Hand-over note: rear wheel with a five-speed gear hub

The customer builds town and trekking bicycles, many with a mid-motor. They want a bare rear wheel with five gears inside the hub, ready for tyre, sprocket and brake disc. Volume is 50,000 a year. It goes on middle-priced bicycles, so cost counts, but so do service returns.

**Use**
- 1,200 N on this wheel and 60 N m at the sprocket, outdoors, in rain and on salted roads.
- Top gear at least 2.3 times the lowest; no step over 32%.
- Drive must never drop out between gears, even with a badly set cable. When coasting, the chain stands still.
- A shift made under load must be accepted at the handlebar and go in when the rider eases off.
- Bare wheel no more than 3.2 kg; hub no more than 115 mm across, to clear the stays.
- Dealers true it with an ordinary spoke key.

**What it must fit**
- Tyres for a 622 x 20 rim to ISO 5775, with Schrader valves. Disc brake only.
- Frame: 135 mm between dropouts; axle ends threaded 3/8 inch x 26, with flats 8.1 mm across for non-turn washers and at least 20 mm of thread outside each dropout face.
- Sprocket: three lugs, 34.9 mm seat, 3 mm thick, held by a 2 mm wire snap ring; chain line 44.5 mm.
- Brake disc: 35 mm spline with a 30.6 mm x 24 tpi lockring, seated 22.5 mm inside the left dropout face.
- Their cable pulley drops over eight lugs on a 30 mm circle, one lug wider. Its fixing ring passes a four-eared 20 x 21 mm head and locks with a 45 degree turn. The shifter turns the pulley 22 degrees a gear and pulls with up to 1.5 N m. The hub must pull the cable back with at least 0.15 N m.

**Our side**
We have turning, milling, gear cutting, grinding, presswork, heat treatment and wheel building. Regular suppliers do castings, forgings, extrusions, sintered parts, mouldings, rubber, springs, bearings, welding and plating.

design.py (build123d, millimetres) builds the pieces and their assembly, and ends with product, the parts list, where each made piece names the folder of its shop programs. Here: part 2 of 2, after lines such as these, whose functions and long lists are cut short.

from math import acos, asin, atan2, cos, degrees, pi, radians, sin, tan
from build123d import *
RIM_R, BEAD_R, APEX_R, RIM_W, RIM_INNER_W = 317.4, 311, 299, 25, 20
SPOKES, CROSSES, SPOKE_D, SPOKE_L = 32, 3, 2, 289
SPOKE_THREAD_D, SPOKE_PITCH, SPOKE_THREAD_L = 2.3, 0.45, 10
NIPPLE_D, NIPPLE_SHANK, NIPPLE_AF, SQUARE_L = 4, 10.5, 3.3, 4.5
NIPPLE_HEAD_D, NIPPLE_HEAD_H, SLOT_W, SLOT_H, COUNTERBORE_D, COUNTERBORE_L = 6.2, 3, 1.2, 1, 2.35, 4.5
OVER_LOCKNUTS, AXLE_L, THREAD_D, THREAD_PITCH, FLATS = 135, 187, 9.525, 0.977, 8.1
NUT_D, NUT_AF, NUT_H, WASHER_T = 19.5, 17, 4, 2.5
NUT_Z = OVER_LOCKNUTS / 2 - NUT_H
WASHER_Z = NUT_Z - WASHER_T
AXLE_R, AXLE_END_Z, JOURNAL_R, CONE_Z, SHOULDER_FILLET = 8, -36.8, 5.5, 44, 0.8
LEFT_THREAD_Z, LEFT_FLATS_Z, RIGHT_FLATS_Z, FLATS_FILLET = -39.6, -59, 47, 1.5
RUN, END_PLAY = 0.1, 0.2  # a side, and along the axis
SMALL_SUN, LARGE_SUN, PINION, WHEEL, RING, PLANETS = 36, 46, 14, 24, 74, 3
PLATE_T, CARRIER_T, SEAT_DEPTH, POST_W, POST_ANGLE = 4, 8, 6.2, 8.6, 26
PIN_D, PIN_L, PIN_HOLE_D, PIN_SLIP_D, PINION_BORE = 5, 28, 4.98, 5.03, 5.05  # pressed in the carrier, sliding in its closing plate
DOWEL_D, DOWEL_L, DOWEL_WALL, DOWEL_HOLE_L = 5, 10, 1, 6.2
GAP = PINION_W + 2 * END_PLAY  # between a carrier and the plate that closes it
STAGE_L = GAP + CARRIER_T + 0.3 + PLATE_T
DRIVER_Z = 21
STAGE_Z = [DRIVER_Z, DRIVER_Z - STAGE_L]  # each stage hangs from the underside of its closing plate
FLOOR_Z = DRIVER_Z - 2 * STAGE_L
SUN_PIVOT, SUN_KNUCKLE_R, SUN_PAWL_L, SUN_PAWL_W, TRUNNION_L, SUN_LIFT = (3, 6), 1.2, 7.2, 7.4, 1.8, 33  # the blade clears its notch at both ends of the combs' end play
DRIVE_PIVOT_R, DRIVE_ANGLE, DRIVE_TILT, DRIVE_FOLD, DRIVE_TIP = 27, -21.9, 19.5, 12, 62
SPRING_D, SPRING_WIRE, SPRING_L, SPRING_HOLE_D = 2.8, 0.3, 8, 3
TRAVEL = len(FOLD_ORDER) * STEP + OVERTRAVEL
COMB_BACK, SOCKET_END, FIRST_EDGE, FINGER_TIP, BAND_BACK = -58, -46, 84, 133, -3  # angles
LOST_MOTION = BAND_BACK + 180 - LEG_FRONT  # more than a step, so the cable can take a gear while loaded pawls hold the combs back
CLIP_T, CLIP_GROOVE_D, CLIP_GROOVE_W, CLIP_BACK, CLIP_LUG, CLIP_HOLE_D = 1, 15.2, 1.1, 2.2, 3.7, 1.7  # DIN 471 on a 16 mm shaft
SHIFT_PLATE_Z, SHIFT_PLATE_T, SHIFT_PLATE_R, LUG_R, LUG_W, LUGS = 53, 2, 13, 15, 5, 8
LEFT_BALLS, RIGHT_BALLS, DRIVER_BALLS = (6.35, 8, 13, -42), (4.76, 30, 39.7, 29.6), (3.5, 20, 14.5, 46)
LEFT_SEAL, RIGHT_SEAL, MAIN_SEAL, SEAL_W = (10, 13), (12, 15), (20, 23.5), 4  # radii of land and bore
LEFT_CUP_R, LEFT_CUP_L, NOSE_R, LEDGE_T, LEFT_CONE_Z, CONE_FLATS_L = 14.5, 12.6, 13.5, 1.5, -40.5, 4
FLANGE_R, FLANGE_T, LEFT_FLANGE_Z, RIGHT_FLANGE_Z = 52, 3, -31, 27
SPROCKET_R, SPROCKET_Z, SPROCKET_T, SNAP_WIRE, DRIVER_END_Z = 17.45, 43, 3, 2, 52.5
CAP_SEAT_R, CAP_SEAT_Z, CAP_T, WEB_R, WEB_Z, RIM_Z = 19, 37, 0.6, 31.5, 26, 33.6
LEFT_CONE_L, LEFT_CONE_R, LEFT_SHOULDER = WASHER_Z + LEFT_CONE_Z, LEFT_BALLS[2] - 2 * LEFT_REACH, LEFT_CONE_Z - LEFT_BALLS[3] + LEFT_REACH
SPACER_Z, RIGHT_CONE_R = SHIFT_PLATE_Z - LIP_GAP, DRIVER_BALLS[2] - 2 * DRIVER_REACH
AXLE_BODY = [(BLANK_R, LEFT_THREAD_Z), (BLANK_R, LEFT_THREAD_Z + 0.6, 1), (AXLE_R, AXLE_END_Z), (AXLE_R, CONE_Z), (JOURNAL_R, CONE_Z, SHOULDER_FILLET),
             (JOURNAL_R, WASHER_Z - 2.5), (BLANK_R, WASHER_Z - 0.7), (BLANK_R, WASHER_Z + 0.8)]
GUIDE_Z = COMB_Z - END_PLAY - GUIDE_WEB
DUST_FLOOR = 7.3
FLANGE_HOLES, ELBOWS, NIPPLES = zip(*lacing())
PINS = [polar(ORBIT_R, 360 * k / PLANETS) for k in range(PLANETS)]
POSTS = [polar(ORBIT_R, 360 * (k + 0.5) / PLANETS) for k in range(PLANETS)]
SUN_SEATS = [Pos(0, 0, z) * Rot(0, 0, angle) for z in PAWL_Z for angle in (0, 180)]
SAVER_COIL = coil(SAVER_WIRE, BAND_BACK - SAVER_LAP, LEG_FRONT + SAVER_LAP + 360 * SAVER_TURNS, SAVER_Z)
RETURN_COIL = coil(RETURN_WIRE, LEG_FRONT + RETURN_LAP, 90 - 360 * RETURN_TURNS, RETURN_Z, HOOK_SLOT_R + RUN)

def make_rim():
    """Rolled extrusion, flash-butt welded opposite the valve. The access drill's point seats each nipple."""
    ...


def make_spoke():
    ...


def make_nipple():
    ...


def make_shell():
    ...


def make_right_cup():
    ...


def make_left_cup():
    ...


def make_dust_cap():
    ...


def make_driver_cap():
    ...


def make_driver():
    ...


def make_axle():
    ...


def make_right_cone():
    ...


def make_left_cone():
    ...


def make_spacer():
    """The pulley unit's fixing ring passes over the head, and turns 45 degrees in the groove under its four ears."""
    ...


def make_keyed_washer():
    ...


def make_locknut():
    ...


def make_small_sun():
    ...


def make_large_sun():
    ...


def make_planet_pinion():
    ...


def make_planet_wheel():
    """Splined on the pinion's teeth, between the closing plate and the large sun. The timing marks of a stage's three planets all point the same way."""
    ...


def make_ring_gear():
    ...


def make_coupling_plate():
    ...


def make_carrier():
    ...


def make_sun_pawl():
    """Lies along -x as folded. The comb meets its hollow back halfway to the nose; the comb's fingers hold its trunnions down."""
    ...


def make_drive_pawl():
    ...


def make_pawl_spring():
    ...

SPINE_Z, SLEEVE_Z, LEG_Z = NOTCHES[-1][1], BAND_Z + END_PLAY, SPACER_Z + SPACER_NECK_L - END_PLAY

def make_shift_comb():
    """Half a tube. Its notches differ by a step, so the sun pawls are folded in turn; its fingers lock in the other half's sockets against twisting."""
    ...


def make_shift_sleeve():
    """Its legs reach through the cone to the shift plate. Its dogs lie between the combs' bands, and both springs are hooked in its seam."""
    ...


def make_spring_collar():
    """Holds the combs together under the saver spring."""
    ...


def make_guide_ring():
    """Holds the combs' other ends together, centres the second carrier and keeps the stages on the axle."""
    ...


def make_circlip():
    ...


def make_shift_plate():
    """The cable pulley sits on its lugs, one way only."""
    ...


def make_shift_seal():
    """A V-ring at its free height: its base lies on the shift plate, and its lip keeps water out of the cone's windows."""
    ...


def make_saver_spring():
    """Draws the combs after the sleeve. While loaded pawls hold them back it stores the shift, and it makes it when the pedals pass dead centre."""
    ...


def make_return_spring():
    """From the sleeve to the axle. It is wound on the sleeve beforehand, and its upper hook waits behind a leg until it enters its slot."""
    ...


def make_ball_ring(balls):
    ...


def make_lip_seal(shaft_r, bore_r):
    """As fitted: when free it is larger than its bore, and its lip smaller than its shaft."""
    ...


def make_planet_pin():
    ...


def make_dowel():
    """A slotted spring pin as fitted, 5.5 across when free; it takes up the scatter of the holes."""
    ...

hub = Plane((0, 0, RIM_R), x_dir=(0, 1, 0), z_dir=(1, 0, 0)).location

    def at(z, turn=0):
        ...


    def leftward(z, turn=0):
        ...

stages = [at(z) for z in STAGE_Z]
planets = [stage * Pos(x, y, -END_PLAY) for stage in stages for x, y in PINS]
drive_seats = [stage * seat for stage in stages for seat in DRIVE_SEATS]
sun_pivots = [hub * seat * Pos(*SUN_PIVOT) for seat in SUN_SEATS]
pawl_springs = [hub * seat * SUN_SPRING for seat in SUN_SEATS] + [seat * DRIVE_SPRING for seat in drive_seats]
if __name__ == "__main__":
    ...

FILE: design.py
    dowels = [at(z + PLATE_T - DOWEL_L) * Pos(x, y) for z, holes in zip(STAGE_Z + [FLOOR_Z], (POSTS, POSTS, POSTS + PINS)) for x, y in holes]

    spoke, nipple, washer, locknut, comb = make_spoke(), make_nipple(), make_keyed_washer(), make_locknut(), make_shift_comb()
    carrier, plate, ring, small_sun, large_sun = make_carrier(), make_coupling_plate(), make_ring_gear(), make_small_sun(), make_large_sun()
    pinion, wheel, pin, dowel = make_planet_pinion(), make_planet_wheel(), make_planet_pin(), make_dowel()
    sun_pawl, drive_pawl, pawl_spring, shift_seal = make_sun_pawl(), make_drive_pawl(), make_pawl_spring(), make_shift_seal()

    assembly = Compound(children=[
        hub * make_axle(),  # Axle-1
        hub * make_rim(),  # Rim-1
        *[hub * plane.location * spoke for plane in ELBOWS],  # Spoke
        *[hub * plane.location * nipple for plane in NIPPLES],  # Nipple
        hub * make_shell(),  # Shell-1
        at(RIGHT_FLANGE_Z) * make_right_cup(),  # Right cup-1
        leftward(FLOOR_Z) * make_left_cup(),  # Left cup-1
        at(RIGHT_FLANGE_Z) * make_dust_cap(),  # Dust cap-1
        at(DRIVER_Z) * make_driver(),  # Driver-1
        at(CAP_SEAT_Z) * make_driver_cap(),  # Driver cap-1
        at(CONE_Z) * make_right_cone(),  # Right cone-1
        leftward(LEFT_CONE_Z) * make_left_cone(),  # Left cone-1
        at(SPACER_Z) * make_spacer(),  # Spacer-1
        *[side(z) * washer for side, z in ((at, WASHER_Z), (leftward, -WASHER_Z))],  # Keyed washer
        *[place * locknut for place in (at(NUT_Z, 45), leftward(-NUT_Z, 90))],  # Locknut
        *[stage * carrier for stage in stages],  # Carrier
        *[stage * Pos(0, 0, -STAGE_L) * plate for stage in stages],  # Coupling plate
        *[stage * ring for stage in stages],  # Ring gear
        *[stage * small_sun for stage in stages],  # Small sun
        *[stage * large_sun for stage in stages],  # Large sun
        *[place * Rot(0, 0, 180 / PINION) * pinion for place in planets],  # Planet pinion
        *[place * Rot(0, 0, 180 / WHEEL) * wheel for place in planets],  # Planet wheel
        *[place * Pos(0, 0, END_PLAY + PLATE_T - PIN_L) * pin for place in planets],  # Planet pin
        *[place * dowel for place in dowels],  # Dowel
        *[place * Rot(0, 0, -SUN_LIFT) * sun_pawl for place in sun_pivots],  # Sun pawl
        *[place * drive_pawl for place in drive_seats],  # Drive pawl
        *[place * pawl_spring for place in pawl_springs],  # Pawl spring
        *[at(0, turn) * comb for turn in (0, 180)],  # Shift comb
        at(SPINE_Z + RUN) * make_spring_collar(),  # Spring collar-1
        hub * make_saver_spring(),  # Saver spring-1
        hub * make_shift_sleeve(),  # Shift sleeve-1
        hub * make_return_spring(),  # Return spring-1
        at(SHIFT_PLATE_Z) * make_shift_plate(),  # Shift plate-1
        *[place * shift_seal for place in (leftward(SHIFT_PLATE_Z), at(SHIFT_PLATE_Z + SHIFT_PLATE_T))],  # Shift seal
        at(GUIDE_Z) * make_guide_ring(),  # Guide ring-1
        at(GUIDE_Z - RUN) * make_circlip(),  # Circlip-1
        at(LEFT_BALLS[3]) * make_ball_ring(LEFT_BALLS),  # Left ball ring-1
        at(RIGHT_BALLS[3]) * make_ball_ring(RIGHT_BALLS),  # Right ball ring-1
        at(DRIVER_BALLS[3]) * make_ball_ring(DRIVER_BALLS),  # Driver ball ring-1
        leftward(FLOOR_Z - LEFT_CUP_L + SEAL_W) * make_lip_seal(*LEFT_SEAL),  # Left seal-1
        at(DRIVER_END_Z - SEAL_W) * make_lip_seal(*RIGHT_SEAL),  # Right seal-1
        at(RIGHT_FLANGE_Z + DUST_FLOOR) * make_lip_seal(*MAIN_SEAL),  # Main seal-1
    ])

    def point(place, x=0, y=0, z=0):
        return [round(v, 3) for v in (place * Pos(x, y, z)).position]

    def copies(name, first, last=None):
        return [f"{name}-{k}" for k in range(first, (last or first) + 1)]

    def made(name, material, finish, **more):
        return {name: {"folder": name.lower().replace(" ", "_"), "material": material, "finish": finish, **more}}

    def hinge(name, on, place, **more):
        return {"name": name, "type": "hinge", "on": on, "moves": name, "at": point(place), "axis": [1, 0, 0], **more}

    def put(names, way, travel, **more):
        return {"put": [names] if isinstance(names, str) else names, "from": list(way), "travel": travel, **more}

    def heading(place, x=0, y=0, z=0):
        return [round(v, 4) for v in (place * Pos(x, y, z)).position - place.position]

    def thread(male, start, end, d=THREAD_D, pitch=THREAD_PITCH):
        return {"male": male, "d": d, "pitch": pitch, "from": [0, 0, start], "to": [0, 0, end]}

    CASE, SINTERED, ALUMINIUM = "case-hardening steel 16MnCr5", "sintered steel", "aluminium 6061-T6"
    RIGHT, LEFT = (1, 0, 0), (-1, 0, 0)
    HIGH = 1 + LARGE_SUN / RING
    PLANET_TURNS = LARGE_SUN / PINION
    inputs, outputs = ["driver", "second carrier"], ["second carrier", "wheel"]
    closers = ["Driver-1", "Coupling plate-1"]

    def stage_steps(s):
        first = PLANETS * s + 1
        mine = range(first, first + PLANETS)
        return [
            {"put": [f"Carrier-{s + 1}"]},
            put([f"{name}-{k}" for name in ("Planet pin", "Dowel") for k in mine], RIGHT, 30),
            *[put(f"Pawl spring-{8 + k}", heading(drive_seats[k - 1], y=1), 16) for k in mine],
            put([f"Drive pawl-{k}" for k in mine], RIGHT, 24),
            put(f"Ring gear-{s + 1}", RIGHT, 36),
            put(f"Large sun-{s + 1}", RIGHT, 32),
            put([f"Planet pinion-{k}" for k in mine], RIGHT, 22),
            put([f"Planet wheel-{k}" for k in mine], RIGHT, 12),
            put(f"Small sun-{s + 1}", RIGHT, 12),
            put(("@greased driver", closers[1])[s], RIGHT, 8)]

    def comb_steps(c):
        """The axle lies with this row of seats uppermost."""
        return [*[put(f"{name}-{k + 1}", heading(hub * SUN_SEATS[k], y=1), 14) for name in ("Pawl spring", "Sun pawl") for k in range(c, len(SUN_SEATS), 2)],
                put(f"Shift comb-{c + 1}", heading(at(0, 180 * c + (COMB_BACK + FINGER_TIP) / 2), x=1), 14)]

    product = {
        "name": "Bicycle rear wheel with five-speed gear hub",
        "yearly": 50000,
        "pieces": {
            **made("Rim", ALUMINIUM, "#3a3b3e anodised"),
            # The spokes are hard-drawn wire, and a thread compound keeps the nipples set
            **made("Spoke", "stainless steel 304", "blackened steel", flexible=True, threads=[thread(True, SPOKE_L - SPOKE_THREAD_L, SPOKE_L, SPOKE_THREAD_D, SPOKE_PITCH)]),
            **made("Nipple", "brass C260", "nickel", threads=[thread(False, COUNTERBORE_L - NIPPLE_SHANK, NIPPLE_HEAD_H, SPOKE_THREAD_D, SPOKE_PITCH)]),
            **made("Shell", ALUMINIUM, "#303134 anodised"),
            **made("Right cup", CASE, "steel"),
            **made("Left cup", CASE, "steel"),
            **made("Dust cap", "PP", "#303134 plastic"),
            **made("Driver", CASE, "blackened steel"),
            **made("Driver cap", "steel DC01", "zinc steel"),
            **made("Axle", "alloy steel 42CrMo4", "zinc steel", threads=[thread(True, -AXLE_L / 2, LEFT_THREAD_Z), thread(True, AXLE_BODY[-1][1], AXLE_L / 2)]),
            **made("Right cone", CASE, "blackened steel"),
            **made("Left cone", CASE, "blackened steel", threads=[thread(False, 0, LEFT_CONE_L)]),
            **made("Spacer", "cold-heading steel C10C", "chrome"),
            **made("Keyed washer", "steel DC01", "blackened steel"),
            **made("Locknut", "cold-heading steel C10C", "blackened steel", threads=[thread(False, 0, NUT_H)]),
            **made("Carrier", SINTERED, "steel"),
            **made("Coupling plate", SINTERED, "steel"),
            **made("Ring gear", SINTERED, "steel"),
            **made("Small sun", CASE, "steel"),
            **made("Large sun", CASE, "steel"),
            **made("Planet pinion", CASE, "steel"),
            **made("Planet wheel", CASE, "steel"),
            **made("Sun pawl", SINTERED, "steel"),
            **made("Drive pawl", SINTERED, "steel"),
            **made("Pawl spring", "spring steel", "steel"),
            **made("Shift comb", "spring steel", "blackened steel"),  # annealed strip, hardened after curling
            **made("Shift sleeve", "spring steel", "blackened steel"),
            **made("Spring collar", "steel DC01", "zinc steel"),
            **made("Guide ring", "sintered bronze", "bronze"),
            **made("Saver spring", "spring steel", "steel"),
            **made("Return spring", "spring steel", "steel", flexible=True),
            **made("Shift plate", "steel C45", "blackened steel"),
            **made("Shift seal", "rubber NBR", "black rubber"),
            "Circlip": {"bought": f"circlip DIN 471 {2 * AXLE_R} x {CLIP_T}", "material": "spring steel", "finish": "dark steel", "flexible": True},
            "Planet pin": {"bought": f"hardened dowel pin ISO 8734 {PIN_D} m6 x {PIN_L}", "material": "bearing steel 100Cr6", "finish": "steel"},
            "Dowel": {"bought": f"slotted spring pin ISO 8752 {DOWEL_D} x {DOWEL_L}", "material": "spring steel", "finish": "dark steel"},
            **{f"{name} ball ring": {"bought": f"caged bearing balls, {balls[1]} x {balls[0]} mm", "material": "bearing steel 100Cr6", "finish": "steel"}
               for name, balls in (("Left", LEFT_BALLS), ("Right", RIGHT_BALLS), ("Driver", DRIVER_BALLS))},
            **{f"{name} seal": {"bought": f"shaft lip seal NBR {2 * land}x{2 * bore:g}x{SEAL_W}", "material": "rubber NBR", "finish": "black rubber"}
               for name, (land, bore) in (("Left", LEFT_SEAL), ("Right", RIGHT_SEAL), ("Main", MAIN_SEAL))}},
        "bodies": {
            "axle": ["Axle-1"],  # with the large suns, which stand in top gear but turn when freed or coasting
            "wheel": ["Rim-1", *copies("Spoke", 1, SPOKES), *copies("Nipple", 1, SPOKES), "Shell-1", "Right cup-1", "Left cup-1", "Dust cap-1", "Left seal-1", "Main seal-1",
                      "Left ball ring-1", "Right ball ring-1", "Coupling plate-2", "Ring gear-2", *copies("Dowel", 7, 12)],
            "driver": ["Driver-1", "Driver cap-1", "Right seal-1", "Driver ball ring-1", "Carrier-1", *copies("Planet pin", 1, 3), *copies("Dowel", 1, 3), *copies("Pawl spring", 9, 11)],
            "second carrier": ["Carrier-2", "Coupling plate-1", "Ring gear-1", *copies("Planet pin", 4, 6), *copies("Dowel", 4, 6), *copies("Pawl spring", 12, 14)],
            "shift": ["Shift sleeve-1", "Shift plate-1", *copies("Shift seal", 1, 2)],
            "combs": [*copies("Shift comb", 1, 2), "Spring collar-1"],
            **{f"small sun {k}": [f"Small sun-{k}"] for k in (1, 2)},
            **{f"planet {k}": [f"Planet pinion-{k}", f"Planet wheel-{k}"] for k in range(1, 7)},
            **{f"sun pawl {k}": [f"Sun pawl-{k}"] for k in range(1, 9)},
            **{f"drive pawl {k}": [f"Drive pawl-{k}"] for k in range(1, 7)}},
        "joins": [
            ["Right cup-1", "Shell-1", "press"], ["Left cup-1", "Shell-1", "press"], ["Dust cap-1", "Right cup-1", "snap"], ["Driver cap-1", "Driver-1", "press"],
            ["Left seal-1", "Left cup-1", "press"], ["Right seal-1", "Driver-1", "press"], ["Main seal-1", "Dust cap-1", "press"], ["Circlip-1", "Axle-1", "snap"],
            *[[f"{name}-{k + 1}", f"Carrier-{k // 3 + 1}", "press"] for name in ("Planet pin", "Dowel") for k in range(6)],
            *[[f"Dowel-{k + 1}", closers[k // 3], "press"] for k in range(6)],
            *[[name, other, "press"] for name in copies("Dowel", 7, 12) for other in ("Shell-1", "Coupling plate-2")]],
        "joints": [
            hinge("driver", "axle", hub), hinge("second carrier", "axle", hub), hinge("wheel", "axle", hub),
            hinge("shift", "axle", hub, range=[0, TRAVEL]),  # rests in top gear; the handlebar shifter holds the others through its cable
            hinge("combs", "shift", hub, range=[-LOST_MOTION, 0], after={"shift": TRAVEL}),
            *[hinge(f"small sun {k + 1}", inputs[k], stage) for k, stage in enumerate(stages)],
            *[hinge(f"planet {k + 1}", inputs[k // 3], place) for k, place in enumerate(planets)],
            *[hinge(f"sun pawl {k + 1}", "axle", place, range=[0, SUN_LIFT]) for k, place in enumerate(sun_pivots)],
            *[hinge(f"drive pawl {k + 1}", inputs[k // 3], place, range=[-DRIVE_FOLD, 0]) for k, place in enumerate(drive_seats)]],
        "stops": [*[{"joint": "shift", "at": angle, "between": ["Shift sleeve-1", "Right cone-1"]} for angle in (0, TRAVEL)],
                  *[{"joint": "combs", "at": angle, "between": ["Shift comb-1", "Shift sleeve-1"]} for angle in (-LOST_MOTION, 0)]],
        # Top gear only. In the others a stage rolls on its small sun or is pushed by its drive pawls, and it overruns when coasting
        "couples": [couple for s in (0, 1) for couple in (
            *[{"follows": f"planet {k}", "drive": inputs[s], "ratio": PLANET_TURNS, "between": [f"Planet pinion-{k}", f"Large sun-{s + 1}"], "planet": True} for k in range(3 * s + 1, 3 * s + 4)],
            {"follows": outputs[s], "drive": inputs[s], "ratio": HIGH, "between": [f"Ring gear-{s + 1}", f"Planet pinion-{3 * s + 1}"], "planet": True},
            {"follows": f"small sun {s + 1}", "drive": inputs[s], "ratio": -PLANET_TURNS * WHEEL / SMALL_SUN, "between": [f"Small sun-{s + 1}", f"Planet wheel-{3 * s + 1}"], "planet": True})],
        "followers": [
            *[{"joint": f"sun pawl {k + 1}", "between": [f"Sun pawl-{k + 1}", f"{('Large', 'Small')[k // 2 % 2]} sun-{2 - k // 4}", f"Shift comb-{k % 2 + 1}"], "toward": -1} for k in range(8)],
            *[{"joint": f"drive pawl {k + 1}", "between": [f"Drive pawl-{k + 1}", f"Ring gear-{k // 3 + 1}"], "toward": 1} for k in range(6)]],
        "springs": [
            {"copy": "Saver spring-1", "from": ["combs", point(hub, *SAVER_COIL[-2])], "to": ["shift", point(hub, *SAVER_COIL[-1])]},
            {"copy": "Return spring-1", "from": ["shift", point(hub, *RETURN_COIL[-2])], "to": ["axle", point(hub, *RETURN_COIL[-1])]},
            *[{"copy": f"Pawl spring-{k + 1}", "from": [(["axle"] * 8 + [inputs[0]] * 3 + [inputs[1]] * 3)[k], point(place)],
               "to": [f"sun pawl {k + 1}" if k < 8 else f"drive pawl {k - 7}", point(place, z=SPRING_L)]} for k, place in enumerate(pawl_springs)]],
        "order": [
            {"group": "greased driver", "steps": [{"put": ["Driver-1"]}, put("Right ball ring-1", LEFT, 14)]},
            {"group": "first stage", "steps": stage_steps(0)},
            {"group": "second stage", "steps": stage_steps(1)},
            {"group": "wound sleeve", "steps": [{"put": ["Shift sleeve-1"]}, put("Return spring-1", RIGHT, 26)]},
            {"group": "greased cone", "steps": [{"put": ["Right cone-1"]}, put("Driver ball ring-1", LEFT, 6)]},
            {"group": "gear unit", "steps": [
                {"put": ["Axle-1"]}, *comb_steps(0), *comb_steps(1),
                put("Spring collar-1", RIGHT, 72), put("Saver spring-1", RIGHT, 70),
                put("@wound sleeve", RIGHT, 68), put("@greased cone", RIGHT, 52),  # the sleeve is turned until its dogs drop in, and on until its legs find the windows
                put("@first stage", LEFT, 150), put("@second stage", LEFT, 100),  # the legs are turned to fold the pawls meanwhile
                put("Guide ring-1", LEFT, 66), put("Circlip-1", LEFT, 62),
                put("Right seal-1", RIGHT, 50), put("Shift seal-1", RIGHT, 45), put("Shift plate-1", RIGHT, 45), put("Shift seal-2", RIGHT, 45),
                put("Spacer-1", RIGHT, 50), put("Keyed washer-1", RIGHT, 35), put("Locknut-1", RIGHT, 32)]},
            {"group": "sealed cap", "steps": [{"put": ["Dust cap-1"]}, put("Main seal-1", LEFT, 14)]},
            {"put": ["Shell-1"]},
            put("Left cup-1", LEFT, 22), put(copies("Dowel", 7, 12), RIGHT, 74), put("Coupling plate-2", RIGHT, 69), put("Right cup-1", RIGHT, 10),
            put("@gear unit", RIGHT, 130),
            put("Left ball ring-1", LEFT, 58), put("Left seal-1", LEFT, 52), put("Left cone-1", LEFT, 58), put("Keyed washer-2", LEFT, 35), put("Locknut-2", LEFT, 32),
            put("@sealed cap", RIGHT, 70), put("Driver cap-1", RIGHT, 62),
            # Each spoke is really threaded tip first through its hole and swung out to the rim
            *[put(f"Spoke-{k + 1}", heading(hub * plane.location, x=1), 8) for k, plane in enumerate(ELBOWS)],
            put("Rim-1", RIGHT, 110),
            *[put(f"Nipple-{k + 1}", heading(hub * plane.location, z=1), 30) for k, plane in enumerate(NIPPLES)]],
        "show": [{"move": {"driver": -360}, "seconds": 4, "steady": True}, {"move": {"shift": TRAVEL}, "seconds": 1.2}, {"move": {"shift": 0}, "seconds": 0.8}],
        "carries": [{"on": ["Rim-1"], "newtons": 1200, "way": [0, 0, 1]}],
        "spec": {"size": [AXLE_L, 2 * RIM_R, 2 * RIM_R], "grams": 2830, "use": "bicycle, outdoor", "loads": [{"joint": "driver", "newton_metres": 60}]},
        "tolerances": {name: {"features": [{"at": [x, y, z], "position": 0.02} for x, y in PINS]}
                       for name, z in (("Carrier", -GAP - 1), ("Coupling plate", PLATE_T / 2), ("Driver", PLATE_T / 2))},
        "stands": False, "mounted": ["Axle-1"], "part_of": "bicycle"}
